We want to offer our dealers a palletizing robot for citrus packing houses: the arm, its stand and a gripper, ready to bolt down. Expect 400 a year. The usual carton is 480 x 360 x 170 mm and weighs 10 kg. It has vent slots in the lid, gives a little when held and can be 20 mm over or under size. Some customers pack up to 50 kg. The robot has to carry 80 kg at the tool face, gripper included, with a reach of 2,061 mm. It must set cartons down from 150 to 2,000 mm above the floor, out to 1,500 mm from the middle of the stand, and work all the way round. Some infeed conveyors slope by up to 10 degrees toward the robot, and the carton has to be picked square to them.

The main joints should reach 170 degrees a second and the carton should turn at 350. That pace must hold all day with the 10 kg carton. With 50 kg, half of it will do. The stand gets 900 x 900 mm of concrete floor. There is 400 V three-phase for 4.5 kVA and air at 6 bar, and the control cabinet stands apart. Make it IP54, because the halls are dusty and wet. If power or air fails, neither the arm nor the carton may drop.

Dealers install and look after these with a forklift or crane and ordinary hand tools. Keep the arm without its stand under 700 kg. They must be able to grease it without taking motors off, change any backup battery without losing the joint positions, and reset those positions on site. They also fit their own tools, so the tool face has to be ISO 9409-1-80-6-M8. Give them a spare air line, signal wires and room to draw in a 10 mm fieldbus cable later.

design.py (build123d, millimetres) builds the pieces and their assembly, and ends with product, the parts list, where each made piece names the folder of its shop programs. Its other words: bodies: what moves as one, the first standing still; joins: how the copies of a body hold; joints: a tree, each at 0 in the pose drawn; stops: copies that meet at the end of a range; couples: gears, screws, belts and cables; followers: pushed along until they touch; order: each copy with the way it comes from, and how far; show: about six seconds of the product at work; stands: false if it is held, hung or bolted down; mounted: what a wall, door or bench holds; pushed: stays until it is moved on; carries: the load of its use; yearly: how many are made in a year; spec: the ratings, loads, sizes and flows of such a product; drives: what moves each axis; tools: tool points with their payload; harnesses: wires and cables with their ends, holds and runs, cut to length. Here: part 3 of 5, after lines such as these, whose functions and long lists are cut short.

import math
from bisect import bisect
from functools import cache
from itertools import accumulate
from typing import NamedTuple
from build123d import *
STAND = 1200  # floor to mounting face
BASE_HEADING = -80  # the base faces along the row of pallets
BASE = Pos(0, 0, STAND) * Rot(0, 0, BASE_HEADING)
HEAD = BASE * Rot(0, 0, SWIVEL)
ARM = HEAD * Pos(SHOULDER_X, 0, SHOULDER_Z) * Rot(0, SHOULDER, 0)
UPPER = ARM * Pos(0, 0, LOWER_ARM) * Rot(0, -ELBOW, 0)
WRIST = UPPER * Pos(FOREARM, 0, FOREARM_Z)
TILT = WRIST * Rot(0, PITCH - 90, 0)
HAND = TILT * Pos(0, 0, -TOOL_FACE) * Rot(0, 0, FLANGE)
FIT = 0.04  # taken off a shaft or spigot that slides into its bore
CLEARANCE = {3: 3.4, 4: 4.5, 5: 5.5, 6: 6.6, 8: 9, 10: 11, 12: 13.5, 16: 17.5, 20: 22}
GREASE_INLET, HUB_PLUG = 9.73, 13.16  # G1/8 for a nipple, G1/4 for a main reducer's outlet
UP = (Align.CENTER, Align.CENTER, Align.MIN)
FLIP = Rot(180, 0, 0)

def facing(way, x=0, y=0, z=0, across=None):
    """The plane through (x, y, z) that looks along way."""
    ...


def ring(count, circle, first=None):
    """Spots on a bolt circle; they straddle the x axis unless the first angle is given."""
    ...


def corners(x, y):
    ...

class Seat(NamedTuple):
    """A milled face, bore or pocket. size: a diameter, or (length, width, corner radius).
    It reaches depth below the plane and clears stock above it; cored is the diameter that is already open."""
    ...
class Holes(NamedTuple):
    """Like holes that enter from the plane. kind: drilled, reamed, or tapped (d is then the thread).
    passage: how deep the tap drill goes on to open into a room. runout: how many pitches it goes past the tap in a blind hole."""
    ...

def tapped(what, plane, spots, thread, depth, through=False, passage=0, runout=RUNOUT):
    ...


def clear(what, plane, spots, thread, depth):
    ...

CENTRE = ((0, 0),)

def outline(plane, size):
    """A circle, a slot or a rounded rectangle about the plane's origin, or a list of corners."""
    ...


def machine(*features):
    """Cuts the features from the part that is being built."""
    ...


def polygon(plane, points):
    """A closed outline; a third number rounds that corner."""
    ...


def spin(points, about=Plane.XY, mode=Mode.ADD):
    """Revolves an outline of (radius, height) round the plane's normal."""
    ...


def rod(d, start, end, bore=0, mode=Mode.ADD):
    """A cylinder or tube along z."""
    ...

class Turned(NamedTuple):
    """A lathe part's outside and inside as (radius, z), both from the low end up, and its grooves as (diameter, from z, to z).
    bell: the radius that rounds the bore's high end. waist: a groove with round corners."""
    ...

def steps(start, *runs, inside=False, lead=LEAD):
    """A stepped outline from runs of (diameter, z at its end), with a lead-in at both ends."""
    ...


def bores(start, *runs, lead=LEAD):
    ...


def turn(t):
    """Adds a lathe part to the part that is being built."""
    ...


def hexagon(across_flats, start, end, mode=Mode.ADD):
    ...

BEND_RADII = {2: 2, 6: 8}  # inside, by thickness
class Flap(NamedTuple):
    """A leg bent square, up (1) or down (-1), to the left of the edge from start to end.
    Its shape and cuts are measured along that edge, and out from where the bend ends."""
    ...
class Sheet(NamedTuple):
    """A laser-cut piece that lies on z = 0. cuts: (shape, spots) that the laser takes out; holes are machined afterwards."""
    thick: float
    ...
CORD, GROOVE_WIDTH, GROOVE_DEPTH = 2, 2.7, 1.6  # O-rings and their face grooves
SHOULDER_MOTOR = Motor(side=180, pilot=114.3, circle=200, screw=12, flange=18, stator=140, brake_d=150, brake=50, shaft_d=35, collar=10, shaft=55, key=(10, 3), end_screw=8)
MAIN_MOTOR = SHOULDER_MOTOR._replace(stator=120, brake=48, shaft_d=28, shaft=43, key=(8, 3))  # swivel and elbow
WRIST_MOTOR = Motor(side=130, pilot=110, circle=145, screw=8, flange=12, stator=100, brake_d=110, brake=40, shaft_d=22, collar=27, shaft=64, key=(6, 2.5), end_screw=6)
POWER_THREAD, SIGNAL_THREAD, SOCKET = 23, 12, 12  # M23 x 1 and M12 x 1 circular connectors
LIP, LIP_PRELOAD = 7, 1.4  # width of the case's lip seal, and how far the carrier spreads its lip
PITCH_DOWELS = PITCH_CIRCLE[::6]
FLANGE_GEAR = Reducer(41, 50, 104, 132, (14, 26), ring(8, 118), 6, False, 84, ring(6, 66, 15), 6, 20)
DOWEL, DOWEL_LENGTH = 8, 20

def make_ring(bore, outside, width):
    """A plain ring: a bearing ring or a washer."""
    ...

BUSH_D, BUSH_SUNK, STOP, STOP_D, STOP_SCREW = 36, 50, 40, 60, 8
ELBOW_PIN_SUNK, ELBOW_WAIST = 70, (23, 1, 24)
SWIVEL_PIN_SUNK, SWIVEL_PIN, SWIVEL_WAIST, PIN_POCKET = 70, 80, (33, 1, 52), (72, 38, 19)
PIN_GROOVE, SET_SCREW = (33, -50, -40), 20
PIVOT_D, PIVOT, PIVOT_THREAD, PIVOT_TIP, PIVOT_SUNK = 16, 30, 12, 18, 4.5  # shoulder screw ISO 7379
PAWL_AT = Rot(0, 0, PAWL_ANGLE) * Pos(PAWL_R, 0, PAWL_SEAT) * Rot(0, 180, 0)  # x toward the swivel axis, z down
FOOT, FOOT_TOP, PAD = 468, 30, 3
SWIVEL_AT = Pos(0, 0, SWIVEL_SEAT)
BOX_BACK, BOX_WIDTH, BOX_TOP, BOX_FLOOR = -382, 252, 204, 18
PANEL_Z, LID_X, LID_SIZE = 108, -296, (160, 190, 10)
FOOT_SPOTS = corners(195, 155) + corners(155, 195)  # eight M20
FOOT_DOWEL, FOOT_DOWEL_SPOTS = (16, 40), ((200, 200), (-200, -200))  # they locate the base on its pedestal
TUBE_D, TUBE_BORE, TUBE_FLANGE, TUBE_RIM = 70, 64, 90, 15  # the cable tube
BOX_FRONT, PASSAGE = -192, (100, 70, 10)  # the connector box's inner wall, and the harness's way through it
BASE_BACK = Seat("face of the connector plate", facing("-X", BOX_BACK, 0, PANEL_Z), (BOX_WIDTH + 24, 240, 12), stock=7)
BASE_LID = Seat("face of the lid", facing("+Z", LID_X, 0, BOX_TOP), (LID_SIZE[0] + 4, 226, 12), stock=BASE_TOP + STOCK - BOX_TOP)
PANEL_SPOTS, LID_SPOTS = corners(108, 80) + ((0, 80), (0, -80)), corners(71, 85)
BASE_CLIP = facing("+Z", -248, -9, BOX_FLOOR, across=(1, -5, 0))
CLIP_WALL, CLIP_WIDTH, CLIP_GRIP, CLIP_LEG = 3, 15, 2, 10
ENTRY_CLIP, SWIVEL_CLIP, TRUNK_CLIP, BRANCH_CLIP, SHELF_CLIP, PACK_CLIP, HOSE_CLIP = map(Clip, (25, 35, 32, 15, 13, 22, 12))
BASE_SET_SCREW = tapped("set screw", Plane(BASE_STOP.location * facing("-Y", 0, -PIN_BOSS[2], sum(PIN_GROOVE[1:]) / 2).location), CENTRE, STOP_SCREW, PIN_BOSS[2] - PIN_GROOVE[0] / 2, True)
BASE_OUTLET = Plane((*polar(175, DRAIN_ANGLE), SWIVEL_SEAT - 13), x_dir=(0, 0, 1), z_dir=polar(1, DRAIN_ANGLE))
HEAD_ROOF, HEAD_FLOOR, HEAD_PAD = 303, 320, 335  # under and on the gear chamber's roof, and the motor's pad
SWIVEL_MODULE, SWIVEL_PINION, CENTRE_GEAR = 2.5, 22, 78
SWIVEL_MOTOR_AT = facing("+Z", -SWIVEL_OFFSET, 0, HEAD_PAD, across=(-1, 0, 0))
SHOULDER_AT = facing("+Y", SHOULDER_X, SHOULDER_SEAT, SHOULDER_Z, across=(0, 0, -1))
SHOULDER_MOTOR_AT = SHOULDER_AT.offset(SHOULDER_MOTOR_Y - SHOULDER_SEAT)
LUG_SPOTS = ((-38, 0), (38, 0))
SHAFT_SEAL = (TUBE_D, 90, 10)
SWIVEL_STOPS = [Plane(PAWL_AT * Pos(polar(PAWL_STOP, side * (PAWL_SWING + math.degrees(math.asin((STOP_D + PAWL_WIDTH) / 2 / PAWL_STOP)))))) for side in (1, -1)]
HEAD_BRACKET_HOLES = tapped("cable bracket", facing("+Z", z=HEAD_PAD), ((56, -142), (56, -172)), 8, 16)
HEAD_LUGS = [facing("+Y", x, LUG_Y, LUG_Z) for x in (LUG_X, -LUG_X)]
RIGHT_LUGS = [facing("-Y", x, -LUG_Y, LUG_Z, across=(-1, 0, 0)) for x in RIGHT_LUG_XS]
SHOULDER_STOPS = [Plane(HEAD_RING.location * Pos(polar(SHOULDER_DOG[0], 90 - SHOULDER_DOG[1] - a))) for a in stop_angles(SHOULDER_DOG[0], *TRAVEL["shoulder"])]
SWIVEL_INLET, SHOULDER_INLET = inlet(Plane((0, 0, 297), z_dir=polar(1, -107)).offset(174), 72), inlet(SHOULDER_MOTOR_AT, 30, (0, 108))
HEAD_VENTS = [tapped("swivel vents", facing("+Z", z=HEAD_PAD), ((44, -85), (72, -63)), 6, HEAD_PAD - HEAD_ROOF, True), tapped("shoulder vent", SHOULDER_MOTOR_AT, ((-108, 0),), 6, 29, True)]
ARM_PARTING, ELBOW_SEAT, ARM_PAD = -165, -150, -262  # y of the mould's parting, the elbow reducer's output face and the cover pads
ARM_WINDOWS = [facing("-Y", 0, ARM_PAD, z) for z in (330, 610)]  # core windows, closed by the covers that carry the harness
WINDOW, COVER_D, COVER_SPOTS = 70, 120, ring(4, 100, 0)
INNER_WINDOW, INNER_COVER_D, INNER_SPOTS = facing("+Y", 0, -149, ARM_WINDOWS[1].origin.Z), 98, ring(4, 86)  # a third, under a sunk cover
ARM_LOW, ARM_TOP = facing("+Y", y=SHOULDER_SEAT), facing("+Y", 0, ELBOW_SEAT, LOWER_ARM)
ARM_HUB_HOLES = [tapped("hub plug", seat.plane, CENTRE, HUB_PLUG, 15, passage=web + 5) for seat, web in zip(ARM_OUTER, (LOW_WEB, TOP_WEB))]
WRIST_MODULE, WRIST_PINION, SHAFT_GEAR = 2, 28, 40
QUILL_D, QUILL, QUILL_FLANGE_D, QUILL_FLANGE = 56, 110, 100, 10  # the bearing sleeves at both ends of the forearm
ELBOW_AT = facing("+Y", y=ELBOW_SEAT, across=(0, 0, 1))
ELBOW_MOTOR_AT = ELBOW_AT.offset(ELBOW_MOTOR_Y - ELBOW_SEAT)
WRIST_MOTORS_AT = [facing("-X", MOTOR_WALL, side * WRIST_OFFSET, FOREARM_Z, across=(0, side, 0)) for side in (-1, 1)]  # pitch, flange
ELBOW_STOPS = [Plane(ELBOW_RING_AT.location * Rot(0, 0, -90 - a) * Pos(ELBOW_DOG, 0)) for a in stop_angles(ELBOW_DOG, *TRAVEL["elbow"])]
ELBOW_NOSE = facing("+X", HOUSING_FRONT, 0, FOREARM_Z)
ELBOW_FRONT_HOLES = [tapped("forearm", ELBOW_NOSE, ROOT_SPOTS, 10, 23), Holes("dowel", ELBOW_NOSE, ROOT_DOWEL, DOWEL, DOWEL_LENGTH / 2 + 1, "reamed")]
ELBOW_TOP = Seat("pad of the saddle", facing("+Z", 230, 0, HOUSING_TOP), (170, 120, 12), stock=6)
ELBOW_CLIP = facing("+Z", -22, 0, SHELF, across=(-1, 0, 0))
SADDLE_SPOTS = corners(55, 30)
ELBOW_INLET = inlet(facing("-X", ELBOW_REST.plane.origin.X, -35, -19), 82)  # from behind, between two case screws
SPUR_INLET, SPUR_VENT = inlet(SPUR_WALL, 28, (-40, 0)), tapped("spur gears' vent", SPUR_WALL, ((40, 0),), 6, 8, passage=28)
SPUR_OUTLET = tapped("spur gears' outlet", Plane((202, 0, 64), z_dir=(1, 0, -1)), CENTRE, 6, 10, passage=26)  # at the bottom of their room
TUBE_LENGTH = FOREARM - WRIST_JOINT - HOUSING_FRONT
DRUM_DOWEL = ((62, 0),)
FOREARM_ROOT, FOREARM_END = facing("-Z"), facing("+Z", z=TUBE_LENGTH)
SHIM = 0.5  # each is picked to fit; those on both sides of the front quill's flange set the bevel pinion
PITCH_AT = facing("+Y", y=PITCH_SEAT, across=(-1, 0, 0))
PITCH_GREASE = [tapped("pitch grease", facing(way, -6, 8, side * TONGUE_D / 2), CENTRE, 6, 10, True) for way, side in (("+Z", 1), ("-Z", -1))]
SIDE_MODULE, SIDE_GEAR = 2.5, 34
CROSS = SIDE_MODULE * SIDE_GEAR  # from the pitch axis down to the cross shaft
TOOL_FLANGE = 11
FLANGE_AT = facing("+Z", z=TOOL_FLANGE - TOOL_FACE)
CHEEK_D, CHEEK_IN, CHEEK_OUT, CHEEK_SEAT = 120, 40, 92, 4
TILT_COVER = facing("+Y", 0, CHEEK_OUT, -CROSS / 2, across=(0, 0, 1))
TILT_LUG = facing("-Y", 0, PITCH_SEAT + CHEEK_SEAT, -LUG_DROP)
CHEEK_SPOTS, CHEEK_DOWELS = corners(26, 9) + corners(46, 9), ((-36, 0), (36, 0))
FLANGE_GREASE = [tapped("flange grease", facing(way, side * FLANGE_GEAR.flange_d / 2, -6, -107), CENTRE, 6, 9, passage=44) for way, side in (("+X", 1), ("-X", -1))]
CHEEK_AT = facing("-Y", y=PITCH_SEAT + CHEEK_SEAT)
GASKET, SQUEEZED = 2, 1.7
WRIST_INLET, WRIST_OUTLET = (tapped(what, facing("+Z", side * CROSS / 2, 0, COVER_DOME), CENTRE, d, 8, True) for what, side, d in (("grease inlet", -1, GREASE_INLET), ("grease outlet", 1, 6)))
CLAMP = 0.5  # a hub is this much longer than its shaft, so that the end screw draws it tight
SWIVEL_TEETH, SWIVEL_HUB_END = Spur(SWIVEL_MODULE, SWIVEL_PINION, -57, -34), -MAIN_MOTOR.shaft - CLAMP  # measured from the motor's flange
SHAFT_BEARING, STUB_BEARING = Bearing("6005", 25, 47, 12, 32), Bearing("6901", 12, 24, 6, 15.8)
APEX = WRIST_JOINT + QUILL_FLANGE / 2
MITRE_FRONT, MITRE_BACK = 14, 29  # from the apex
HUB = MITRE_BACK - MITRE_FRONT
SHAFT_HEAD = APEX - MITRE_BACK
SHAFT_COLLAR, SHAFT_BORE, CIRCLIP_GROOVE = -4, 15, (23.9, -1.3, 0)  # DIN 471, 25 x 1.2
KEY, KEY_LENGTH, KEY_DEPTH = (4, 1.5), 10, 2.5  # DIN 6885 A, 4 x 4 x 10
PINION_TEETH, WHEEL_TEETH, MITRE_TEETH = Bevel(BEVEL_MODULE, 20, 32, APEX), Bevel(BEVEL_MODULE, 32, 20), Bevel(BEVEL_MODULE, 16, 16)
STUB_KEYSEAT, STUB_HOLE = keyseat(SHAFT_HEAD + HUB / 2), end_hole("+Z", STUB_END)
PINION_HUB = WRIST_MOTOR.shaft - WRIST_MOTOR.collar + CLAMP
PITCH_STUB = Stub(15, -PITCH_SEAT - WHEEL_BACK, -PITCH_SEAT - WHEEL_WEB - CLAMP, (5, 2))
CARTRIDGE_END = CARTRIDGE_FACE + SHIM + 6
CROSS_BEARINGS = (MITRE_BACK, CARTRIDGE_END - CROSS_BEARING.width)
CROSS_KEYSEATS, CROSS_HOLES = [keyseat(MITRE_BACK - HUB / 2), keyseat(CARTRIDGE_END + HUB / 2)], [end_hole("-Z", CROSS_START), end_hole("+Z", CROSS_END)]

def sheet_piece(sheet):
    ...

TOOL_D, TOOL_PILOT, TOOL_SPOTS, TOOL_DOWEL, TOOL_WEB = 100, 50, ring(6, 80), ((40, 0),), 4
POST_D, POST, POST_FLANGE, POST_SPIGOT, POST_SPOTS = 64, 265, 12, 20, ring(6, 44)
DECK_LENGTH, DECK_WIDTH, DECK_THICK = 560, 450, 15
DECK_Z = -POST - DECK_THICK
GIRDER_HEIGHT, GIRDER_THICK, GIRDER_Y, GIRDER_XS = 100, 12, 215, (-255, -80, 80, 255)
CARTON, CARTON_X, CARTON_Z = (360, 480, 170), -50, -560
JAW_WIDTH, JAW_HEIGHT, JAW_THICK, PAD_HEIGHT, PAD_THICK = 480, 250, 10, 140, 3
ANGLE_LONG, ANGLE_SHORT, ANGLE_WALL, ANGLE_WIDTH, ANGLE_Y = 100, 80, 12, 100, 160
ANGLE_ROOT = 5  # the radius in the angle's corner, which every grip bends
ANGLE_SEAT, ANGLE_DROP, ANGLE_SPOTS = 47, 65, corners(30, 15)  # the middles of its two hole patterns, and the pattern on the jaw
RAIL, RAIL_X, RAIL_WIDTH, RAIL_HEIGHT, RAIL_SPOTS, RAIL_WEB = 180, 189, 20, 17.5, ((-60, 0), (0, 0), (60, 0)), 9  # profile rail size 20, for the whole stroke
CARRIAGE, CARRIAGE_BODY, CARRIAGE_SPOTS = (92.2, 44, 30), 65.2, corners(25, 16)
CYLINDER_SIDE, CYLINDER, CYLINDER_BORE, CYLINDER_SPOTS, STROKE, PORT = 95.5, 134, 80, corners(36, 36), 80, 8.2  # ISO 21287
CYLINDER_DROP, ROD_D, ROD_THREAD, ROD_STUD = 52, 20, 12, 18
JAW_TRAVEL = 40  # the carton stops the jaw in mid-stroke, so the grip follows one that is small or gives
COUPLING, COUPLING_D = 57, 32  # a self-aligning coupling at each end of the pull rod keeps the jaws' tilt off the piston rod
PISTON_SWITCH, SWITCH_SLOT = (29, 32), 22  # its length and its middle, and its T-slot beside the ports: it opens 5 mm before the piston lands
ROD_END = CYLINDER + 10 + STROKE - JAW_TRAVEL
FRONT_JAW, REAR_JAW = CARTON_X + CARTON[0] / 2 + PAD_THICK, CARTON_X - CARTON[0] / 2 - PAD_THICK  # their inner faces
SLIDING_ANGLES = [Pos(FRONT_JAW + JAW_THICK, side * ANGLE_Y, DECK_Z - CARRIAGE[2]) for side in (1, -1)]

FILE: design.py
FIXED_ANGLES = [Pos(REAR_JAW, side * ANGLE_Y, DECK_Z) for side in (1, -1)]
JAWS = [facing("+X", x, 0, DECK_Z) for x in (FRONT_JAW, REAR_JAW - JAW_THICK)]  # both end 30 above the carton's underside
CYLINDER_AT = facing("+X", REAR_JAW, 0, DECK_Z - CYLINDER_DROP)
PULL_ROD = FRONT_JAW - REAR_JAW - ROD_END - 2 * COUPLING

RAILS = [facing("-Z", RAIL_X, side * ANGLE_Y, DECK_Z) for side in (1, -1)]
SENSOR_SPOT, CONDUIT_SPOT = (-60, 165), (65, 130)
DECK_CLIP = facing("-Z", -25, 125, 0, across=(0, -1, 0))

POST_BLANK = Turned(steps(-POST - 6, (POST_SPIGOT - FIT, -POST), (POST_D, -POST_FLANGE), (TOOL_D, 0), (TOOL_PILOT - FIT, 5)))
POST_FLANGE_HOLES = clear("tool screws", facing("-Z", z=-POST_FLANGE), TOOL_SPOTS, 8, POST_FLANGE)
POST_HOLES = [POST_FLANGE_HOLES._replace(plane=facing("+Z")), Holes("dowel", facing("+Z"), TOOL_DOWEL, DOWEL, POST_FLANGE, "reamed", True),
              tapped("deck screws", facing("-Z", z=-POST), POST_SPOTS, 8, 21)]
ANGLE_TOP_HOLES = clear("top screws", facing("-Z", ANGLE_SEAT, 0, -ANGLE_WALL), CARRIAGE_SPOTS, 5, ANGLE_WALL)
ANGLE_FACE_HOLES = clear("face screws", facing("+X", ANGLE_WALL, 0, -ANGLE_DROP), ANGLE_SPOTS, 6, ANGLE_WALL)


def plan(frames, places):
    """The x and y of each place in each frame."""
    return tuple(tuple((frame * place).position)[:2] for frame in frames for place in places)


DECK_TOP = facing("+Z", z=DECK_THICK)
DECK_POST_HOLES = clear("deck screws", facing("-Z", z=8.5), POST_SPOTS, 8, DECK_THICK - 8.5)
DECK_COUNTERBORES = [Seat("counterbore", Plane(place), 15, stock=place.position.Z) for place in DECK_POST_HOLES.places()]
DECK_GIRDER_HOLES = clear("girder screws", facing("-Z"), tuple((x, side * GIRDER_Y) for side in (1, -1) for x in GIRDER_XS), 6, DECK_THICK)
DECK = Sheet(DECK_THICK, (DECK_LENGTH, DECK_WIDTH, 8), (((160, 190, 25), ((-170, 0), (170, 0))), ((220, 90, 25), ((-10, -150),))),
             holes=(*DECK_COUNTERBORES, DECK_POST_HOLES, DECK_GIRDER_HOLES, Holes("post", DECK_TOP, CENTRE, POST_SPIGOT, DECK_THICK, "reamed", True),
                    tapped("angles", DECK_TOP, plan(FIXED_ANGLES, ANGLE_TOP_HOLES.places()), 5, DECK_THICK, True),
                    tapped("rails", DECK_TOP, plan([rail.location for rail in RAILS], [Pos(*spot) for spot in RAIL_SPOTS]), 5, DECK_THICK, True),
                    tapped("sensor", DECK_TOP, (SENSOR_SPOT,), 18, DECK_THICK, True), tapped("conduit gland", DECK_TOP, (CONDUIT_SPOT,), 25, DECK_THICK, True),
                    HOSE_CLIP.hole(DECK_CLIP, DECK_THICK)))
GIRDER = Sheet(GIRDER_THICK, [(-DECK_LENGTH / 2 + 8, 0), (DECK_LENGTH / 2 - 8, 0), (DECK_LENGTH / 2 - 8, 24, 10), (90, GIRDER_HEIGHT, 300), (-90, GIRDER_HEIGHT, 300), (-DECK_LENGTH / 2 + 8, 24, 10)],
               (((110, 46, 23), ((0, 50),)), ((80, 28, 14), ((-140, 38), (140, 38)))),
               holes=(tapped("girder screws", facing("-Y", z=GIRDER_THICK / 2), tuple((x, 0) for x in GIRDER_XS), 6, 17),))
JAW_ROD_HOLE = clear("rod screw", facing("+Z", 0, -CYLINDER_DROP, JAW_THICK), CENTRE, ROD_THREAD, JAW_THICK)
JAW_CYLINDER_HOLES = clear("cylinder screws", facing("-Z", 0, -CYLINDER_DROP), CYLINDER_SPOTS, 10, JAW_THICK)
JAW_SPOTS = tuple(sorted({(x, y - drop) for x, y in ANGLE_SPOTS for drop in (0, CARRIAGE[2])}))  # three rows: the upper two for a fixed angle, the lower two for a sliding one
JAW_HALF = [(JAW_WIDTH / 2, -JAW_HEIGHT, 10), (JAW_WIDTH / 2, -20, 10), (80, -20, 10), (60, -2, 10)]  # its shoulders pass under the rails
JAW = Sheet(JAW_THICK, JAW_HALF + [(-x, y, r) for x, y, r in JAW_HALF[::-1]],
            holes=(JAW_ROD_HOLE, JAW_CYLINDER_HOLES, *(tapped("angle", facing("+Z", side * ANGLE_Y, -ANGLE_DROP, JAW_THICK), JAW_SPOTS, 6, JAW_THICK, True) for side in (1, -1))))
PULL_ROD_BLANK = Turned(steps(-ROD_STUD, (ROD_THREAD, 0), (ROD_D, PULL_ROD), lead=1), grooves=((9.5, -4, 0),))
PULL_ROD_HOLES = [tapped("rod screw", facing("+Z", z=PULL_ROD), CENTRE, ROD_THREAD, 21), Holes("tommy bar", facing("+X", ROD_D / 2, 0, PULL_ROD - 45), CENTRE, 6, ROD_D, through=True)]
JAW_PAD = Sheet(PAD_THICK, (JAW_WIDTH - 10, PAD_HEIGHT - 10, 8))


def make_post():
    with BuildPart() as post:
        turn(POST_BLANK)
        machine(*POST_HOLES)
    return post.part


def make_pull_rod():
    with BuildPart() as pull_rod:
        turn(PULL_ROD_BLANK)
        machine(*PULL_ROD_HOLES)
    return pull_rod.part


def make_deck():
    return sheet_piece(DECK)


def make_girder():
    return sheet_piece(GIRDER)


def make_jaw():
    return sheet_piece(JAW)


def make_jaw_pad():
    return sheet_piece(JAW_PAD)


def make_angle():
    with BuildPart() as angle:
        with BuildSketch(Plane.XZ) as legs:
            Rectangle(ANGLE_SHORT, ANGLE_WALL, align=(Align.MIN, Align.MAX))
            Rectangle(ANGLE_WALL, ANGLE_LONG, align=(Align.MIN, Align.MAX))
            fillet(legs.vertices().sort_by_distance((ANGLE_WALL, -ANGLE_WALL, 0))[0], ANGLE_ROOT)
        extrude(amount=ANGLE_WIDTH / 2, both=True)
        machine(ANGLE_TOP_HOLES, ANGLE_FACE_HOLES)
    return angle.part


def rail_section(play=0):
    w, waist, h = RAIL_WIDTH / 2 + play, 7.3 + play, RAIL_HEIGHT + play
    half = [(w, 0), (w, 8), (waist, 10), (waist, 12), (w, 14), (w, h - 1), (w - 1, h)]
    return polygon(Plane.YZ, half + [(-y, z) for y, z in half[::-1]])


def make_rail():
    with BuildPart() as rail:
        extrude(rail_section(), RAIL / 2, both=True)
        with Locations((0, 0, RAIL_HEIGHT)), Locations(*RAIL_SPOTS):
            CounterBoreHole(3, 4.75, RAIL_HEIGHT - RAIL_WEB)
    return rail.part


CARRIAGE_HOLES = tapped("load", facing("+Z", z=CARRIAGE[2]), CARRIAGE_SPOTS, 5, 9.5)


def make_carriage():
    length, width, height = CARRIAGE
    with BuildPart() as carriage:
        with Locations((0, 0, 4.6)):
            Box(CARRIAGE_BODY, width, height - 4.6, align=UP)
            Box(length, width - 1.5, height - 6, align=UP)  # the end caps
        extrude(rail_section(0.05), length, both=True, mode=Mode.SUBTRACT)
        machine(CARRIAGE_HOLES)
    return carriage.part


CYLINDER_HOLES, ROD_HOLE = tapped("rear", facing("-Z"), CYLINDER_SPOTS, 10, 20), tapped("load", facing("+Z", z=ROD_END), CENTRE, ROD_THREAD, 20)
CYLINDER_PORTS = tapped("G1/8 ports", facing("+X", x=CYLINDER_SIDE / 2), ((0, PORT), (0, CYLINDER - PORT)), 9.73, 7.5, True)
PISTON, CYLINDER_CAP = 18, 18
COUPLING_HOLE = tapped("load", facing("+Z", z=COUPLING), CENTRE, ROD_THREAD, 20)
SWITCH_AT = facing("+X", CYLINDER_SIDE / 2, SWITCH_SLOT, PISTON_SWITCH[1])
SWITCH_LEAD = facing("+Z", 0, PISTON_SWITCH[0] / 2 - 3, 5)


def t_slot(play=0):
    """The section of the cylinder's 8 mm sensor slot."""
    half = [(2.55 - play, 0), (2.55 - play, -1.2), (3.25 - play, -1.2), (3.25 - play, -4.8)]
    return polygon(Plane.XZ, half + [(-x, z) for x, z in half[::-1]])


def make_cylinder():
    with BuildPart() as body:
        extrude(outline(Plane.XY, (CYLINDER_SIDE, CYLINDER_SIDE, 5.5)), CYLINDER)
        rod(CYLINDER_BORE, CYLINDER_CAP, CYLINDER - CYLINDER_CAP, mode=Mode.SUBTRACT)
        rod(ROD_D + 0.1, CYLINDER_CAP, CYLINDER, mode=Mode.SUBTRACT)
        with Locations((CYLINDER_BORE / 2 - 3, 0, CYLINDER / 2)):  # the air ways
            Cylinder(2, CYLINDER - 2 * PORT + 6, mode=Mode.SUBTRACT)
        extrude(SWITCH_AT.location * t_slot(), CYLINDER, both=True, mode=Mode.SUBTRACT)
        machine(CYLINDER_HOLES, CYLINDER_PORTS, CYLINDER_PORTS._replace(d=3, depth=10))
    return body.part


def make_piston_switch():
    with BuildPart() as switch:
        extrude(t_slot(0.05), PISTON_SWITCH[0] / 2, both=True)
        extrude(outline(SWITCH_LEAD, 4.6), -6)
    return switch.part


def make_coupling():
    """With its lock nut; the ball and its seat stay undrawn."""
    with BuildPart() as coupling:
        turn(Turned(steps(-ROD_STUD, (ROD_THREAD, 12), (COUPLING_D, 36), lead=1)))
        hexagon(19, 0, 6)
        hexagon(19, 35, COUPLING)
        machine(COUPLING_HOLE)
    return coupling.part


def make_piston_rod():
    start = CYLINDER_CAP + STROKE - JAW_TRAVEL
    with BuildPart() as piston:
        turn(Turned(steps(start, (CYLINDER_BORE - 0.1, start + PISTON), (ROD_D, ROD_END))))
        machine(ROD_HOLE)
    return piston.part


def make_carton():
    with BuildPart() as carton:
        Box(*CARTON, align=UP)
        fillet(carton.edges(), 4)
    return carton.part


# ------------------------------------------------------------------ Pedestal
PLATE_THICK, COLUMN_D, COLUMN_WALL, GUSSET_THICK = 25, 320, 25, 12
# The welder bevels the column's upper end and welds it through: a root run from inside, through the top plate's hole, and an 18 mm fillet with ground toes outside
FLOOR_PLATE = Sheet(PLATE_THICK, (800, 800, 30), ((26, corners(350, 250) + corners(250, 350)),))  # for eight M20 anchors
SKIM = 1.5  # milled off the top plate's corners after welding, as seats for the base's foot pads
COLUMN = STAND + SKIM - 2 * PLATE_THICK
TOP_PLATE, TOP_FACE = Sheet(PLATE_THICK, (FOOT - 8, FOOT - 8, 30), ((200, CENTRE),)), facing("+Z", z=PLATE_THICK - SKIM)
TOP_TOOLING = clear("tooling holes", TOP_FACE.offset(SKIM), ring(4, 250), 8, PLATE_THICK)
TOP_SEATS = [Seat("seat of a foot pad", Plane(TOP_FACE.location * Pos(spot)), (116, 116, 32), stock=SKIM) for spot in corners(173, 173)]
TOP_HOLES = [tapped("foot bolts", TOP_FACE, FOOT_SPOTS, 20, PLATE_THICK - SKIM, True), Holes("dowels", TOP_FACE, FOOT_DOWEL_SPOTS, FOOT_DOWEL[0], PLATE_THICK - SKIM, "reamed", True)]
GUSSET = Sheet(GUSSET_THICK, [(15, 0), (280, 0), (280, 25), (25, 340), (0, 340), (0, 15)])


def make_floor_plate():
    return sheet_piece(FLOOR_PLATE)


def make_top_plate():
    return sheet_piece(TOP_PLATE._replace(holes=(TOP_TOOLING, *TOP_SEATS, *TOP_HOLES)))


def make_gusset():
    return sheet_piece(GUSSET)


def make_column():
    return make_ring(COLUMN_D - 2 * COLUMN_WALL, COLUMN_D, COLUMN)


# ------------------------------------------------------------------ Sockets, plugs and fittings (bought)
class Bulkhead(NamedTuple):
    """A union, gland or round socket: its hexagon bears on the wall at z = 0 and its thread points to -z."""
    thread: float
    across_flats: float
    nose_d: float
    nose: float
    tail: float
    bore: float


AIR_UNION, CONDUIT_GLAND = Bulkhead(20, 24, 21, 22, 20, 7), Bulkhead(25, 29, 28, 30, 12, 19)
TUBE_GLAND = Bulkhead(25, 29, 27, 26, 14, 0)  # drawn with the blanking plug that seals it until a fieldbus cable is drawn through
USER_SOCKET, PORT_FITTING, SENSOR = Bulkhead(25, 29, 23, 18, 20, 0), Bulkhead(9.73, 13, 12, 19, 6, 4), Bulkhead(18, 24, 12, 18, 45, 0)
BOX_VENT = Bulkhead(20, 24, 21, 16, 10, 0)
HEXAGON = 5
# A non-return valve on the cylinder's closing port keeps the grip if a hose tears. A tee on the opening port feeds its pilot; the ways into their side arms stay undrawn.
PILOT_TAP, PILOT_PORT = facing("+Y", 0, 20, 11), facing("-Y", 0, -40, 11)
HOUSING, HOUSING_SPOTS, HOUSING_CUT, HOUSING_FOOT, INSERT = (113, 43, 4), corners(51.5, 16), (86, 35, 3), 4, 12  # heavy-duty connector, size 16B


def make_bulkhead(b):
    with BuildPart() as fitting:
        turn(Turned(steps(-b.tail, (b.thread, 0), (b.nose_d, b.nose)), b.bore and bores(-b.tail, (b.bore, b.nose))))
        hexagon(b.across_flats, 0, HEXAGON)
        if b.bore:
            rod(b.bore, 0, HEXAGON, mode=Mode.SUBTRACT)
    return fitting.part


def make_port_tee():
    with BuildPart() as tee:
        add(make_bulkhead(PORT_FITTING))
        extrude(outline(PILOT_TAP, 10), -PILOT_TAP.origin.Y)
        rod(PORT_FITTING.bore, 0, PORT_FITTING.nose, mode=Mode.SUBTRACT)
    return tee.part


def make_grip_valve():
    with BuildPart() as valve:
        add(make_bulkhead(PORT_FITTING))
        extrude(outline(PILOT_PORT, 10), -52)  # from the pilot's port to the release button
        extrude(outline(PILOT_PORT.offset(-8), 14), -40)
        rod(PORT_FITTING.bore, 0, PORT_FITTING.nose, mode=Mode.SUBTRACT)
    return valve.part


def make_lock_nut(b):
    with BuildPart() as nut:
        hexagon(b.across_flats, 0, HEXAGON)
        rod(b.thread, 0, HEXAGON, mode=Mode.SUBTRACT)
    return nut.part


def make_panel_socket():
    with BuildPart() as housing:
        extrude(outline(Plane.XY, HOUSING), HOUSING_FOOT)
        extrude(outline(Plane.XY, (93, 43, 5)), 28)
        extrude(polygon(Plane.YZ, [(-6, 10, 4), (30, 10, 6), (30, 44), (27, 44), (27, 24, 3), (-6, 20, 4)]), 47.5, both=True)  # the locking lever
        extrude(outline(Plane.XY, (84, 34, 4)), -INSERT)
        extrude(outline(Plane.XY.offset(28), (86, 36, 3)), -14, mode=Mode.SUBTRACT)
        with Locations((0, 0, 14)), GridLocations(7, 7, 8, 4):  # the contact pins
            Box(2, 2, 9, align=UP)
        machine(clear("feet", facing("+Z", z=HOUSING_FOOT), HOUSING_SPOTS, 4, HOUSING_FOOT))
    return housing.part


class Plug(NamedTuple):
    """An angled circular plug. Its nut goes over the socket along z; the cable leaves along +x."""
    thread: float
    d: float
    height: float
    reach: float


POWER_PLUG, ENCODER_PLUG = Plug(POWER_THREAD, 26, 30, 48), Plug(SIGNAL_THREAD, 14, 23, 32)


def make_plug(p):
    with BuildPart() as plug:
        turn(Turned(steps(2, (p.d + 2, SOCKET + 3), (p.d, p.height + p.d / 2), lead=1.5)))
        spin([(0, 0), (p.d / 2 - 2, 0), (p.d / 2 - 2, 0.7 * p.reach), (p.d / 3, p.reach), (0, p.reach)], facing("+X", z=p.height))
        rod(p.thread, 0, SOCKET, mode=Mode.SUBTRACT)
    return plug.part


def make_clip(c):
    with BuildPart() as clip:
        with BuildSketch(Plane.XZ):
            with Locations((0, c.height)):
                Circle(c.height)
                Circle(c.d / 2, mode=Mode.SUBTRACT)
            Rectangle(c.screw + CLIP_WIDTH / 2, CLIP_GRIP, align=Align.MIN)
        extrude(amount=CLIP_WIDTH / 2, both=True)
        machine(clear("screw", facing("+Z", c.screw, 0, CLIP_GRIP), CENTRE, 6, CLIP_GRIP))
    return clip.part


# ------------------------------------------------------------------ Connector plate, lid and encoder battery
PANEL_THICK, LID_THICK = 4, 6
PANEL_SIZE = (236, 180, 10)
PANEL_SOCKETS = ((0, -40), (0, 40))  # power over signal, with their levers turned outward
PANEL_AIR, PANEL_USER, PANEL_TUBE = ((-76, -44), (76, -44)), (-74, 0), (74, 0)
CONNECTOR_PLATE = Sheet(PANEL_THICK, PANEL_SIZE, ((CLEARANCE[6], PANEL_SPOTS), (HOUSING_CUT, PANEL_SOCKETS), (AIR_UNION.thread + 0.5, PANEL_AIR), (USER_SOCKET.thread + 0.5, (PANEL_USER, PANEL_TUBE))),
                        holes=tuple(tapped("socket", facing("+Z", x, y, PANEL_THICK), HOUSING_SPOTS, 4, PANEL_THICK, True) for x, y in PANEL_SOCKETS))
PANEL_GASKET = Sheet(GASKET, PANEL_SIZE, ((CLEARANCE[6], PANEL_SPOTS), ((190, 136, 10), CENTRE)))
BOARD, BOARD_THICK, BOARD_SPOTS, BOARD_Y, STANDOFF, STANDOFF_D = (64, 44, 2), 1.6, corners(27, 17), 35, 12, 4.2
BATTERY_CLIP, BATTERY = facing("-Z", -15, -45, 0, across=(0, 1, 0)), 52
BASE_COVER = Sheet(LID_THICK, LID_SIZE, ((CLEARANCE[6], LID_SPOTS),),
                   holes=(Holes("standoffs", facing("+Z", 0, BOARD_Y, LID_THICK), BOARD_SPOTS, STANDOFF_D, LID_THICK, through=True), PACK_CLIP.hole(BATTERY_CLIP, LID_THICK)))
LID_GASKET = Sheet(GASKET, LID_SIZE, ((CLEARANCE[6], LID_SPOTS), ((136, 148, 12), CENTRE)))
# Closed-cell foam shuts the connector box off from the open room under the swivel. It is bedded in sealant; the harness turns in its greased hole.
FOAM_OVER = 2
HARNESS_SEAL = Sheet(20, tuple(size + 2 * FOAM_OVER for size in PASSAGE), ((SWIVEL_CLIP.d + 2, ((0, SWIVEL_CLIP.height + 2 - PASSAGE[1] / 2),)),))


def make_connector_plate():
    return sheet_piece(CONNECTOR_PLATE)


def make_plate_gasket():
    return sheet_piece(PANEL_GASKET)


def make_base_lid():
    return sheet_piece(BASE_COVER)


def make_lid_gasket():
    return sheet_piece(LID_GASKET)


def make_harness_seal():
    return sheet_piece(HARNESS_SEAL)


def make_battery_board():
    return sheet_piece(Sheet(BOARD_THICK, BOARD, ((3.2, BOARD_SPOTS),)))


def make_battery():
    with BuildPart() as battery:
        turn(Turned(steps(-BATTERY / 2, (PACK_CLIP.d, BATTERY / 2), lead=1.5)))
    return battery.part


# ------------------------------------------------------------------ Transport brackets: a pair for each tine of the fork, or four legs of a sling
FOOT_THICK, EYE_THICK = 15, 20
BRACKET_FOOT = Sheet(FOOT_THICK, (120, 60, 20), ((CLEARANCE[16], LUG_SPOTS),))
BRACKET_EYE = Sheet(EYE_THICK, [(0, -26), (130, -26, 80), (200, -6, 60), (330, -6, 45), (330, 140, 35), (290, 145, 12), (250, 212, 28), (210, 145, 12), (135, 140, 35), (135, 26, 30), (0, 26)],
                    (((130, 84, 16), ((232, 67),)), (28, ((250, 152),))))  # a pocket for the fork, and an eye for the hook


def make_transport_foot():
    return sheet_piece(BRACKET_FOOT)


def make_transport_eye():
    return sheet_piece(BRACKET_EYE)


# ------------------------------------------------------------------ Brackets and covers that carry the harness
BRACKET = 6
BRACKET_BEND = BRACKET + BEND_RADII[BRACKET]
TRUNK_Y = ARM_PAD - BRACKET  # the clips along the lower arm stand on this plane
HEAD_CLIP = facing("+Z", -95, -160, BRACKET, across=(0, 1, 0))
HEAD_BRANCH_CLIP = facing("+Z", -200, -126, BRACKET, across=(3, 4, 0))
SHOULDER_CLIP = facing("-Y", -160, TRUNK_Y, 50, across=(-2, 0, 3))
TRAY_FOLD = (-135, TRUNK_Y + BRACKET_BEND), (-185, TRUNK_Y + BRACKET_BEND)
CABLE_BRACKET = Sheet(BRACKET, [(-215, -150, 20), (-185, -190, 20), *TRAY_FOLD[::-1], (-135, -240), (-85, -190, 30), (80, -190, 10), (80, -100, 10), (-215, -100, 10)],
                      ((CLEARANCE[8], HEAD_BRACKET_HOLES.spots),), (Flap(*TRAY_FOLD, 1, [(0, 0), (50, 0), (50, 70, 8), (0, 70, 8)]),),
                      (SWIVEL_CLIP.hole(HEAD_CLIP, BRACKET), BRANCH_CLIP.hole(HEAD_BRANCH_CLIP, BRACKET), TRUNK_CLIP.hole(SHOULDER_CLIP, BRACKET)))
COVER_CLIP, CLIP_LEANS = tapped("clip", facing("+Z", z=BRACKET), ((0, 30),), 6, BRACKET, True), (0, 45)  # the upper clip leans forward, into the elbow's loop
ARM_COVER = Sheet(BRACKET, COVER_D, ((CLEARANCE[6], COVER_SPOTS),), holes=(COVER_CLIP,))
INNER_COVER = Sheet(2, INNER_COVER_D, ((CLEARANCE[4], INNER_SPOTS),))
BOX_SIZE, BOX_WALL, BOX_X, LID_LIP = (230, 160, 104), 2, 25, 16
VALVE, VALVE_AT, VALVE_SPOTS = (27, 60, 18), (-5, 3), ((-9, -8), (-9, 8))
OUTRIGGER = -250
SADDLE_CLIP, SADDLE_BRANCH_CLIP = facing("-Y", -80, OUTRIGGER, -32, across=(0, 0, -1)), facing("-Z", -75, -175, 0, across=(0, -1, 0))
SADDLE_FOLD = (-55, OUTRIGGER + BRACKET_BEND), (-105, OUTRIGGER + BRACKET_BEND)
SADDLE = Sheet(BRACKET, [(-68, 60, 10), (-68, -60, 20), (-105, -110, 20), *SADDLE_FOLD[::-1], (-55, -215), (40, -60, 20), (100, -60, 10), (100, 60, 10)], ((CLEARANCE[6], SADDLE_SPOTS),),
               (Flap(*SADDLE_FOLD, -1, [(0, 0), (50, 0), (50, 64, 10), (0, 64, 10)]),),
               (TRUNK_CLIP.hole(SADDLE_CLIP, BRACKET), BRANCH_CLIP.hole(SADDLE_BRANCH_CLIP, BRACKET),
                tapped("valve", facing("+Z", BOX_X + VALVE_AT[0], VALVE_AT[1], BRACKET), VALVE_SPOTS, 3, BRACKET, True)))


def make_cable_bracket():
    return sheet_piece(CABLE_BRACKET)


def make_arm_cover():
    return sheet_piece(ARM_COVER)


def make_inner_cover():
    return sheet_piece(INNER_COVER)


def make_saddle():
    return sheet_piece(SADDLE)


# ------------------------------------------------------------------ Valve box on the elbow; the valve's exhaust leaves by a sintered vent
# The corners of box and lid are welded shut before they are coated; the beads stay undrawn
def pan(length, width, height, way, cuts=(), wall_cuts=((), (), (), ()), holes=()):
    """A floor with four walls (right, left, rear, front) that meet edge to edge; a wall's cuts are measured from its middle and the floor."""
    x, y, bend, relief = length / 2 - 2 * BOX_WALL, width / 2 - 2 * BOX_WALL, 2 * BOX_WALL, 3
    edges = [((x - relief, -y), (relief - x, -y)), ((relief - x, y), (x - relief, y)), ((-x, relief - y), (-x, y - relief)), ((x, y - relief), (x, relief - y))]
    flaps, ear, top = [], relief + BOX_WALL - 0.3, height - bend
    for (start, end), own in zip(edges, wall_cuts):
        run = math.dist(start, end)
        shape = [(0, 0), (run, 0), (run, 1), (run + ear, 1), (run + ear, top), (-ear, top), (-ear, 1), (0, 1)]
        flaps.append(Flap(start, end, way, shape, tuple((d, ((run / 2 + u, v - bend),)) for d, u, v in own)))
    notch = [(x, y - relief), (x - relief, y - relief), (x - relief, y)]
    floor = [(sx * u, sy * v) for sx, sy in corners(1, 1) for u, v in notch[::sx * sy]]
    return Sheet(BOX_WALL, floor, cuts, tuple(flaps), holes)


WALL_Z, BOX_AIR, BOX_TUBE, BOX_USER, GLAND_Z, VENT_Y = 52, (-85, -45), 0, 50, 34, 45
LID_PLAY = 0.6
BOX_LID_SPOTS = ((-80, 0), (80, 0))
VALVE_BOX = pan(*BOX_SIZE, 1, ((CLEARANCE[6], tuple((x - BOX_X, y) for x, y in SADDLE_SPOTS)), (CLEARANCE[3], tuple((x + VALVE_AT[0], y + VALVE_AT[1]) for x, y in VALVE_SPOTS))),
                ([(b.thread + 0.5, -x, WALL_Z) for b, x in zip((AIR_UNION, AIR_UNION, TUBE_GLAND, USER_SOCKET), (*BOX_AIR, BOX_TUBE, BOX_USER))], (),
                 [(BOX_VENT.thread + 0.5, VENT_Y, GLAND_Z)], [(CONDUIT_GLAND.thread + 0.5, 0, GLAND_Z)]),
                tuple(Holes("clinch nuts", facing(way, 0, side * BOX_SIZE[1] / 2, BOX_SIZE[2] - 9), BOX_LID_SPOTS, STANDOFF_D, BOX_WALL, through=True) for way, side in (("+Y", 1), ("-Y", -1))))
LID_OVER = 2 * BOX_WALL + LID_PLAY
BOX_LID = pan(BOX_SIZE[0] + LID_OVER, BOX_SIZE[1] + LID_OVER, LID_LIP + 2 * BOX_WALL, -1,
              holes=tuple(clear("lid", facing(way, 0, side * (BOX_SIZE[1] + LID_OVER) / 2, -9 - BOX_WALL), BOX_LID_SPOTS, 3, BOX_WALL) for way, side in (("+Y", 1), ("-Y", -1))))
BOX_GASKET = Sheet(3, (BOX_SIZE[0] - 1, BOX_SIZE[1] - 1, 2), (((BOX_SIZE[0] - 24, BOX_SIZE[1] - 24, 4), CENTRE),))  # foam, glued into the lid
VALVE_INLET = facing("-X", -VALVE[0] / 2 - 22, 0, VALVE[2] / 2)
VALVE_OUTLETS = [facing("+X", VALVE[0] / 2 + 16, y, VALVE[2] / 2) for y in (-9.5, 9.5)]
VALVE_EXHAUSTS = [facing("-X", -VALVE[0] / 2 - 20, y, VALVE[2] / 2) for y in (-16, 16)]  # their throttles set the jaw's speed
COIL_Y = VALVE[1] / 2 + 25
VALVE_COIL = facing("+Z", 26, COIL_Y, 28)  # where the lead leaves its plug
# The regulator sets the grip to what the carton bears; the robot lifts only while the pressure switch reports that grip and the piston switch shows that the piston has not landed.
VALVE_REGULATOR, VALVE_SWITCH = facing("+Z", 3, 18, 56), facing("+Z", 3, -22, 40)


def make_valve_box():
    return sheet_piece(VALVE_BOX)


def make_box_lid():
    return sheet_piece(BOX_LID)


def make_box_gasket():
    return sheet_piece(BOX_GASKET)


def make_valve():
    with BuildPart() as valve:
        Box(*VALVE, align=UP)
        extrude(outline(facing("+Y", 0, -VALVE[1] / 2 - 5, VALVE[2] / 2), (26, 17, 1)), VALVE[1] + 43)  # end cover, both pilots and their coils
        extrude(outline(facing("+X", 0, COIL_Y, VALVE[2] / 2), (25, 16, 1)), 38)  # the plug
        extrude(outline(VALVE_COIL, 13), -12)
        extrude(outline(VALVE_REGULATOR, 20), VALVE[2] - VALVE_REGULATOR.origin.Z)
        extrude(outline(VALVE_SWITCH, (15, 15, 2)), VALVE[2] - VALVE_SWITCH.origin.Z)
        for port, d in zip((VALVE_INLET, *VALVE_OUTLETS, *VALVE_EXHAUSTS), (16, 12, 12, 13, 13)):  # fittings and silencers
            extrude(outline(port, d), -23)
        machine(clear("screws", facing("+Z", z=VALVE[2]), VALVE_SPOTS, 3, VALVE[2]))
    return valve.part


# ------------------------------------------------------------------ Standard parts
HEADS = {3: (5.5, 2.5), 4: (7, 3), 5: (8.5, 4), 6: (10, 5), 8: (13, 6), 10: (16, 8), 12: (18, 10), 16: (24, 14), 20: (30, 17)}  # ISO 4762: head and key
FOOT_BOLT, FOOT_WASHER = 55, (21, 37, 3)
END_WASHER, WHEEL_WASHER, PINION_WASHER, SWIVEL_WASHER = (5.3, 18, 1.5), (5.3, 20, 1.5), (6.4, 30, 2), (8.4, 35, 3)  # bore, outside, thickness
WASHERS = {8: (8.4, 16, 1.6), 10: (10.5, 20, 2), 12: (13, 24, 2.5)}  # ISO 7089
NIPPLE, HUB_PLUG_THREAD = 5.5, 12
STOP_HEAD = STOP - 12  # where the screw bears in a stop bush
STOP_BUSH, ELBOW_STOP_PIN = (Turned(steps(-sunk, (BUSH_D - FIT, STOP), lead=1), bores(-sunk, (CLEARANCE[STOP_SCREW], STOP_HEAD), (15, STOP)), waist=waist)
                             for sunk, waist in ((BUSH_SUNK, ()), (ELBOW_PIN_SUNK, ELBOW_WAIST)))
SWIVEL_STOP_PIN = Turned(steps(-SWIVEL_PIN_SUNK, (BUSH_D - FIT, SWIVEL_PIN), lead=1), grooves=(PIN_GROOVE,), waist=SWIVEL_WAIST)


@cache
def make_screw(thread, length):
    head, key = HEADS[thread]
    with BuildPart() as screw:
        turn(Turned(steps(-length, (thread, 0), (head, thread), lead=min(0.1 * thread, 0.6))))
        hexagon(key, 0.45 * thread, thread, Mode.SUBTRACT)
    return screw.part


@cache
def make_bolt(thread, length):
    """ISO 4017, M16 or M20."""
    flat, corner, head, bevel = (k * thread for k in (0.75, 0.875, 0.625, 0.1))
    with BuildPart() as bolt:
        hexagon(2 * flat, 0, head)
        spin([(0, 0), (flat, 0), (corner, bevel), (corner, head - bevel), (flat, head), (0, head)], mode=Mode.INTERSECT)
        turn(Turned(steps(-length, (thread, 1))))
    return bolt.part


def make_pivot_screw():
    with BuildPart() as screw:
        turn(Turned(steps(-PIVOT_TIP, (PIVOT_THREAD, 0), (PIVOT_D - FIT, PIVOT), (24, PIVOT + 11))))
        hexagon(8, PIVOT + 5, PIVOT + 11, Mode.SUBTRACT)
    return screw.part


def make_dowel(d, length):
    with BuildPart() as dowel:
        turn(Turned(steps(0, (d, length), lead=0.1 * d)))
    return dowel.part


def make_standoff():
    with BuildPart() as standoff:
        rod(STANDOFF_D, 0, STANDOFF)
        rod(3, STANDOFF / 2, STANDOFF, mode=Mode.SUBTRACT)
    return standoff.part


def make_key():
    with BuildPart() as key:
        extrude(outline(Plane.XY, STUB_KEYSEAT.size), KEY[0])
    return key.part


def make_circlip():
    with BuildPart() as circlip:
        with BuildSketch():
            with Locations((0, 0.6)):
                Circle(CIRCLIP_GROOVE[0] / 2 + 2.4)
            with Locations((-4.1, -13.4), (4.1, -13.4)):
                Circle(2.3)
                Circle(1, mode=Mode.SUBTRACT)
            Circle(CIRCLIP_GROOVE[0] / 2, mode=Mode.SUBTRACT)
            Rectangle(4.2, 20, align=(Align.CENTER, Align.MAX), mode=Mode.SUBTRACT)
        extrude(amount=1.2)
    return circlip.part


def make_inner_ring(b):
    with BuildPart() as inner:
        rod(b.inner_ring, 0, b.width, bore=b.bore)
        if b.ball:
            with Locations((0, 0, b.width / 2)):
                Torus((b.bore + b.outside) / 4, b.ball / 2 + 0.05, mode=Mode.SUBTRACT)
    return inner.part


def make_outer_ring(b):
    """With the balls and the two shields, which lie 0.3 below its faces."""
    with BuildPart() as outer:
        rod(b.outside, 0, b.width, bore=b.inner_ring + 0.06)
        if b.ball:
            with Locations((0, 0, b.width / 2)):
                Torus((b.bore + b.outside) / 4, b.ball / 2)
        for z in (0, b.width - 0.3):
            rod(b.outside + b.bore - b.inner_ring, z, z + 0.3, mode=Mode.SUBTRACT)
    return outer.part


def make_lip_seal(shaft, outside, width):
    r, room = shaft / 2, (outside - shaft) / 2
    section = [(0.93, 0), (1, 0.1), (1, 1), (0.75, 1), (0.75, 0.3), (0.35, 0.3), (0.35, 0.95), (0.23, 0.95), (0, 0.75), (0, 0.65), (0.2, 0.3), (0.2, 0)]
    with BuildPart() as seal:
        spin([(r + a * room, b * width) for a, b in section])
    return seal.part


def make_case_seal(g):
    return make_lip_seal(g.carrier_d - 2 * LIP_PRELOAD, g.race_d, LIP)


def make_o_ring(bore, cord=CORD):
    with BuildPart() as o_ring:
        Torus((bore + cord) / 2, cord / 2)
    return o_ring.part


def make_stop():
    with BuildPart() as stop:
        rod(STOP_D, 0, STOP, bore=BUSH_D - 1)
    return stop.part


def make_stop_bush():
    with BuildPart() as bush:
        turn(STOP_BUSH)
    return bush.part


def make_elbow_stop_pin():
    with BuildPart() as pin:
        turn(ELBOW_STOP_PIN)
    return pin.part


def make_swivel_stop_pin():
    with BuildPart() as pin:
        turn(SWIVEL_STOP_PIN)
    return pin.part


def make_set_screw():
    with BuildPart() as screw:
        turn(Turned(steps(-SET_SCREW, (STOP_SCREW, 0), lead=0.6)))
        hexagon(4, -6, 0, Mode.SUBTRACT)
    return screw.part


def make_clinch_nut():
    with BuildPart() as nut:
        rod(STANDOFF_D, -0.9, 0, bore=3)
        rod(6.3, 0, 1.5, bore=3)
    return nut.part


def make_hub_plug():
    with BuildPart() as plug:
        turn(Turned(steps(-HUB_PLUG_THREAD, (HUB_PLUG, 0), (19, 5))))
        hexagon(6, -2, 5, Mode.SUBTRACT)
    return plug.part


def make_grease_nipple():
    with BuildPart() as nipple:
        turn(Turned(steps(-NIPPLE, (GREASE_INLET, 1), lead=0.6)))
        spin([(0, 0), (3, 0), (3, 3), (2.45, 4.4), (2.45, 5.8), (3.25, 6.8), (3.25, 7.9), (1.6, 10.5), (0, 10.5)])
        hexagon(11, 0, 3)
    return nipple.part


def make_grease_plug():
    with BuildPart() as plug:
        turn(Turned(steps(-NIPPLE, (6, -0.5))))
        hexagon(3, -3, 0, Mode.SUBTRACT)
    return plug.part


# ------------------------------------------------------------------ Where the units stand
def half_tooth(teeth):
    return Rot(0, 0, 180 / teeth)


def up(frame, *heights):
    return [frame * Pos(0, 0, z) for z in heights]


def spots(frame, points, z=0):
    return [frame * Pos(x, y, z) for x, y in points]


def heads(frame, holes, above=0):
    return [frame * place for place in holes.places(above)]


def flipped(places):
    return [place * FLIP for place in places]


PEDESTAL = Rot(0, 0, BASE_HEADING)
PANEL, LID = (BASE * seat.plane.offset(SQUEEZED).location for seat in (BASE_BACK, BASE_LID))
BOARD_AT = LID * Pos(0, BOARD_Y, LID_THICK - STANDOFF) * FLIP

SOCKETS_AT = [PANEL * Pos(x, y, PANEL_THICK) * Rot(0, 0, 180 * (y < 0)) for x, y in PANEL_SOCKETS]
SEAL_AT = BASE * facing("+X", BOX_FRONT, 0, BOX_FLOOR + PASSAGE[1] / 2).location
GUIDES = [BASE * SWIVEL_AT * Pos(0, 0, -TUBE_RIM) * FLIP, HEAD * Pos(0, 0, HEAD_ROOF + SHAFT_SEAL[2])]
PAWL_PIVOT = HEAD * PAWL_AT * Pos(0, 0, -PIVOT_SUNK)
SWIVEL_CARRIER, SWIVEL_CASE, SWIVEL_STATOR = BASE * SWIVEL_AT, HEAD * SWIVEL_AT, HEAD * SWIVEL_MOTOR_AT.location
SWIVEL_ROTOR = SWIVEL_STATOR * half_tooth(SWIVEL_PINION)
SHOULDER_CARRIER, SHOULDER_CASE, SHOULDER_STATOR = ARM * ARM_LOW.location, HEAD * SHOULDER_AT.location, HEAD * SHOULDER_MOTOR_AT.location
ELBOW_CARRIER, ELBOW_CASE, ELBOW_ROTOR = ARM * ARM_TOP.location, UPPER * ELBOW_AT.location, UPPER * ELBOW_MOTOR_AT.location
ELBOW_STATOR = ELBOW_ROTOR * Rot(0, 0, -90)  # its sockets look backward
PITCH_CARRIER, PITCH_CASE = TILT * PITCH_AT.location, WRIST * PITCH_AT.location
FLANGE_CARRIER, FLANGE_CASE = HAND * Pos(0, 0, TOOL_FLANGE), TILT * FLANGE_AT.location
WRIST_STATORS = [UPPER * at.location for at in WRIST_MOTORS_AT]
WRIST_ROTORS = [stator * half_tooth(WRIST_PINION) for stator in WRIST_STATORS]
TRANSPORT = [HEAD * lug.location for lug in HEAD_LUGS + RIGHT_LUGS]
TRAY, SADDLE_AT, FOREARM_AT = HEAD * Pos(0, 0, HEAD_PAD), UPPER * ELBOW_TOP.plane.location, UPPER * ELBOW_NOSE.location
COVERS = [ARM * window.location * Rot(0, 0, angle) for window, angle in zip(ARM_WINDOWS, (0, 180))]
BOX = SADDLE_AT * Pos(BOX_X, 0, BRACKET)
BOX_TOP_AT, VALVE_SEAT = BOX * Pos(0, 0, BOX_SIZE[2] + BOX_WALL), BOX * Pos(*VALVE_AT, BOX_WALL)
REAR_QUILL, FRONT_QUILL = QUILLS = FOREARM_AT * Pos(0, 0, QUILL_FLANGE / 2) * FLIP, FOREARM_AT * Pos(0, 0, TUBE_LENGTH - QUILL_FLANGE / 2)
CARTRIDGES = [frame * facing("+Y", z=z, across=(0, 0, -1)).location for frame, z in ((WRIST, 0), (TILT, -CROSS))]
IDLER_TURN = 180 / MITRE_TEETH.teeth  # each shaft is turned so that its teeth mesh with the last one's
CROSS_TURN = 180 / SIDE_GEAR - IDLER_TURN
CROSS_SHAFTS = [cartridge * Rot(0, 0, angle) for cartridge, angle in zip(CARTRIDGES, (IDLER_TURN, CROSS_TURN))]
PITCH_INPUT, FLANGE_INPUT = PITCH_CASE * half_tooth(WHEEL_TEETH.teeth), FLANGE_CASE * Rot(0, 0, CROSS_TURN) * half_tooth(MITRE_TEETH.teeth)
MITRES = [FRONT_QUILL * Pos(0, 0, APEX), *flipped(CROSS_SHAFTS), FLANGE_INPUT * Pos(0, 0, FLANGE_GEAR.length + MITRE_BACK)]
HUB_ENDS = [*(mitre * Pos(0, 0, -MITRE_FRONT) for mitre in MITRES), *(shaft * Pos(0, 0, CARTRIDGE_END + HUB) for shaft in CROSS_SHAFTS), REAR_QUILL * Pos(0, 0, SHAFT_HEAD + HUB)]
KEYS = [frame * seat.plane.offset(-KEY_DEPTH).location for frame, seat in [*((quill, STUB_KEYSEAT) for quill in QUILLS), *((shaft, seat) for shaft in CROSS_SHAFTS for seat in CROSS_KEYSEATS)]]
SWIVEL_END, WHEEL_END = SWIVEL_ROTOR * Pos(0, 0, SWIVEL_HUB_END) * FLIP, PITCH_INPUT * Pos(0, 0, PITCH_STUB.end + CLAMP)
PINION_ENDS = [rotor * Pos(0, 0, -WRIST_MOTOR.collar - PINION_HUB) * FLIP for rotor in WRIST_ROTORS]
SHAFT_BEARINGS = [place for quill in QUILLS for place in up(quill, 0, QUILL - SHAFT_BEARING.width)]
STUB_BEARINGS = [quill * Pos(0, 0, SHAFT_HEAD - STUB_BEARING.width) for quill in QUILLS]
CARTRIDGE_BEARINGS = [place for cartridge in CARTRIDGES for place in up(cartridge, *CROSS_BEARINGS)]
SUPPORT = TILT * facing("+Y", y=CHEEK_IN).location
RIGHT_CHEEK, GEAR_COVER = TILT * CHEEK_AT.location, TILT * TILT_COVER.offset(SQUEEZED).location
GRIPPER_DECK, CLAMP_CYLINDER = HAND * Pos(0, 0, DECK_Z), HAND * CYLINDER_AT.location
ANGLES = [HAND * place for place in SLIDING_ANGLES + FIXED_ANGLES]
SLIDING_JAW, FIXED_JAW = (HAND * jaw.location for jaw in JAWS)
DOWELS = [*heads(UPPER, ELBOW_FRONT_HOLES[1], -DOWEL_LENGTH / 2), *spots(FOREARM_AT, DRUM_DOWEL, TUBE_LENGTH - DOWEL_LENGTH / 2),
          *spots(TILT * TILT_LUG.location, CHEEK_DOWELS, -DOWEL_LENGTH / 2), *spots(HAND, TOOL_DOWEL, -DOWEL_LENGTH / 2), *spots(PITCH_CARRIER, PITCH_DOWELS, -DOWEL_LENGTH / 2)]
STOPS = [frame * plane.location for frame, planes in ((HEAD, SHOULDER_STOPS), (UPPER, ELBOW_STOPS), (HEAD, SWIVEL_STOPS)) for plane in planes]
STOP_BUSHES, ELBOW_PINS = STOPS[:2] + STOPS[4:], STOPS[2:4]
SET_SCREW_AT = heads(BASE, BASE_SET_SCREW, SET_SCREW - BASE_SET_SCREW.depth)[0]  # set with thread sealant
NIPPLES = [heads(frame, hole)[0] for frame, hole in ((HEAD, SWIVEL_INLET), (HEAD, SHOULDER_INLET), (UPPER, ELBOW_INLET), (GEAR_COVER, WRIST_INLET), (UPPER, SPUR_INLET))]
HUB_PLUGS = [*(heads(ARM, hole)[0] for hole in ARM_HUB_HOLES), BASE * BASE_OUTLET.location]
GREASE_PLUGS = [place for frame, holes in ((HEAD, HEAD_VENTS[0]), (HEAD, HEAD_VENTS[1]), (GEAR_COVER, WRIST_OUTLET), (UPPER, SPUR_VENT)) for place in heads(frame, holes)]
# The two wrist reducers have flush plugs at inlet and outlet; a nipple is screwed in to grease them.
GREASE_PLUGS += [heads(frame, holes, -0.5)[0] for frame, ports in ((WRIST, PITCH_GREASE), (TILT, FLANGE_GREASE), (UPPER, [SPUR_OUTLET])) for holes in ports]
FOREARM_ENDS = [FOREARM_AT * face.location for face in (FOREARM_ROOT, FOREARM_END)]
QUILL_SHIMS = [FRONT_QUILL * Pos(0, 0, QUILL_FLANGE), *(quill * Pos(0, 0, -SHIM) for quill in QUILLS)]
CLINCH_NUTS = flipped(place for holes in VALVE_BOX.holes for place in heads(BOX, holes, -BOX_WALL))
ARM_CLIPS = [heads(cover, COVER_CLIP)[0] * Rot(0, 0, 180 - lean) * Pos(-TRUNK_CLIP.screw, 0) for cover, lean in zip(COVERS, CLIP_LEANS)]
CLIPS = {"Entry clip": (ENTRY_CLIP, [BASE * BASE_CLIP.location]), "Swivel clip": (SWIVEL_CLIP, [TRAY * HEAD_CLIP.location]),
         "Trunk clip": (TRUNK_CLIP, [TRAY * SHOULDER_CLIP.location, *ARM_CLIPS, SADDLE_AT * SADDLE_CLIP.location]),
         "Branch clip": (BRANCH_CLIP, [TRAY * HEAD_BRANCH_CLIP.location, SADDLE_AT * SADDLE_BRANCH_CLIP.location]), "Shelf clip": (SHELF_CLIP, [UPPER * ELBOW_CLIP.location]),
         "Battery clip": (PACK_CLIP, [LID * BATTERY_CLIP.location]), "Hose clip": (HOSE_CLIP, [GRIPPER_DECK * DECK_CLIP.location])}
EYES = {f"{name}-{n}": place * Pos(0, 0, clip.height) for name, (clip, places) in CLIPS.items() for n, place in enumerate(places, 1)}  # the middle of each clip
BATTERY_AT = EYES["Battery clip-1"] * Rot(-90, 0, 0)
VENT_AT = BOX * facing("-X", -BOX_SIZE[0] / 2, VENT_Y, GLAND_Z).location
BOX_PORTS = [BOX * facing("-Y", x, -BOX_SIZE[1] / 2, WALL_Z).location for x in (*BOX_AIR, BOX_TUBE, BOX_USER)]
AIR_UNIONS = spots(PANEL, PANEL_AIR, PANEL_THICK) + BOX_PORTS[:2]
TUBE_GLANDS, USER_SOCKETS = ([PANEL * Pos(*spot, PANEL_THICK), port] for spot, port in zip((PANEL_TUBE, PANEL_USER), BOX_PORTS[2:]))
CONDUIT_GLANDS = [BOX * facing("+X", BOX_SIZE[0] / 2, 0, GLAND_Z).location, GRIPPER_DECK * Pos(*CONDUIT_SPOT, DECK_THICK)]
AIR_NUTS = [union * FLIP * Pos(0, 0, wall) for union, wall in zip([*AIR_UNIONS, VENT_AT], (PANEL_THICK, PANEL_THICK, BOX_WALL, BOX_WALL, BOX_WALL))]
GLAND_NUTS = [place * FLIP * Pos(0, 0, wall) for places, wall in (((TUBE_GLANDS[0], USER_SOCKETS[0]), PANEL_THICK), ((TUBE_GLANDS[1], USER_SOCKETS[1], CONDUIT_GLANDS[0]), BOX_WALL)) for place in places]
CARTON_SENSOR, PORTS = GRIPPER_DECK * Pos(*SENSOR_SPOT, DECK_THICK), heads(CLAMP_CYLINDER, CYLINDER_PORTS)
CLAMP_SWITCH = CLAMP_CYLINDER * SWITCH_AT.location
MOTORS = {"swivel": (SWIVEL_STATOR, MAIN_MOTOR, -30), "shoulder": (SHOULDER_STATOR, SHOULDER_MOTOR, 0), "elbow": (ELBOW_STATOR, MAIN_MOTOR, 0),
          "pitch": (WRIST_STATORS[0], WRIST_MOTOR, 0), "flange": (WRIST_STATORS[1], WRIST_MOTOR, 45)}  # and the way that its plugs are turned
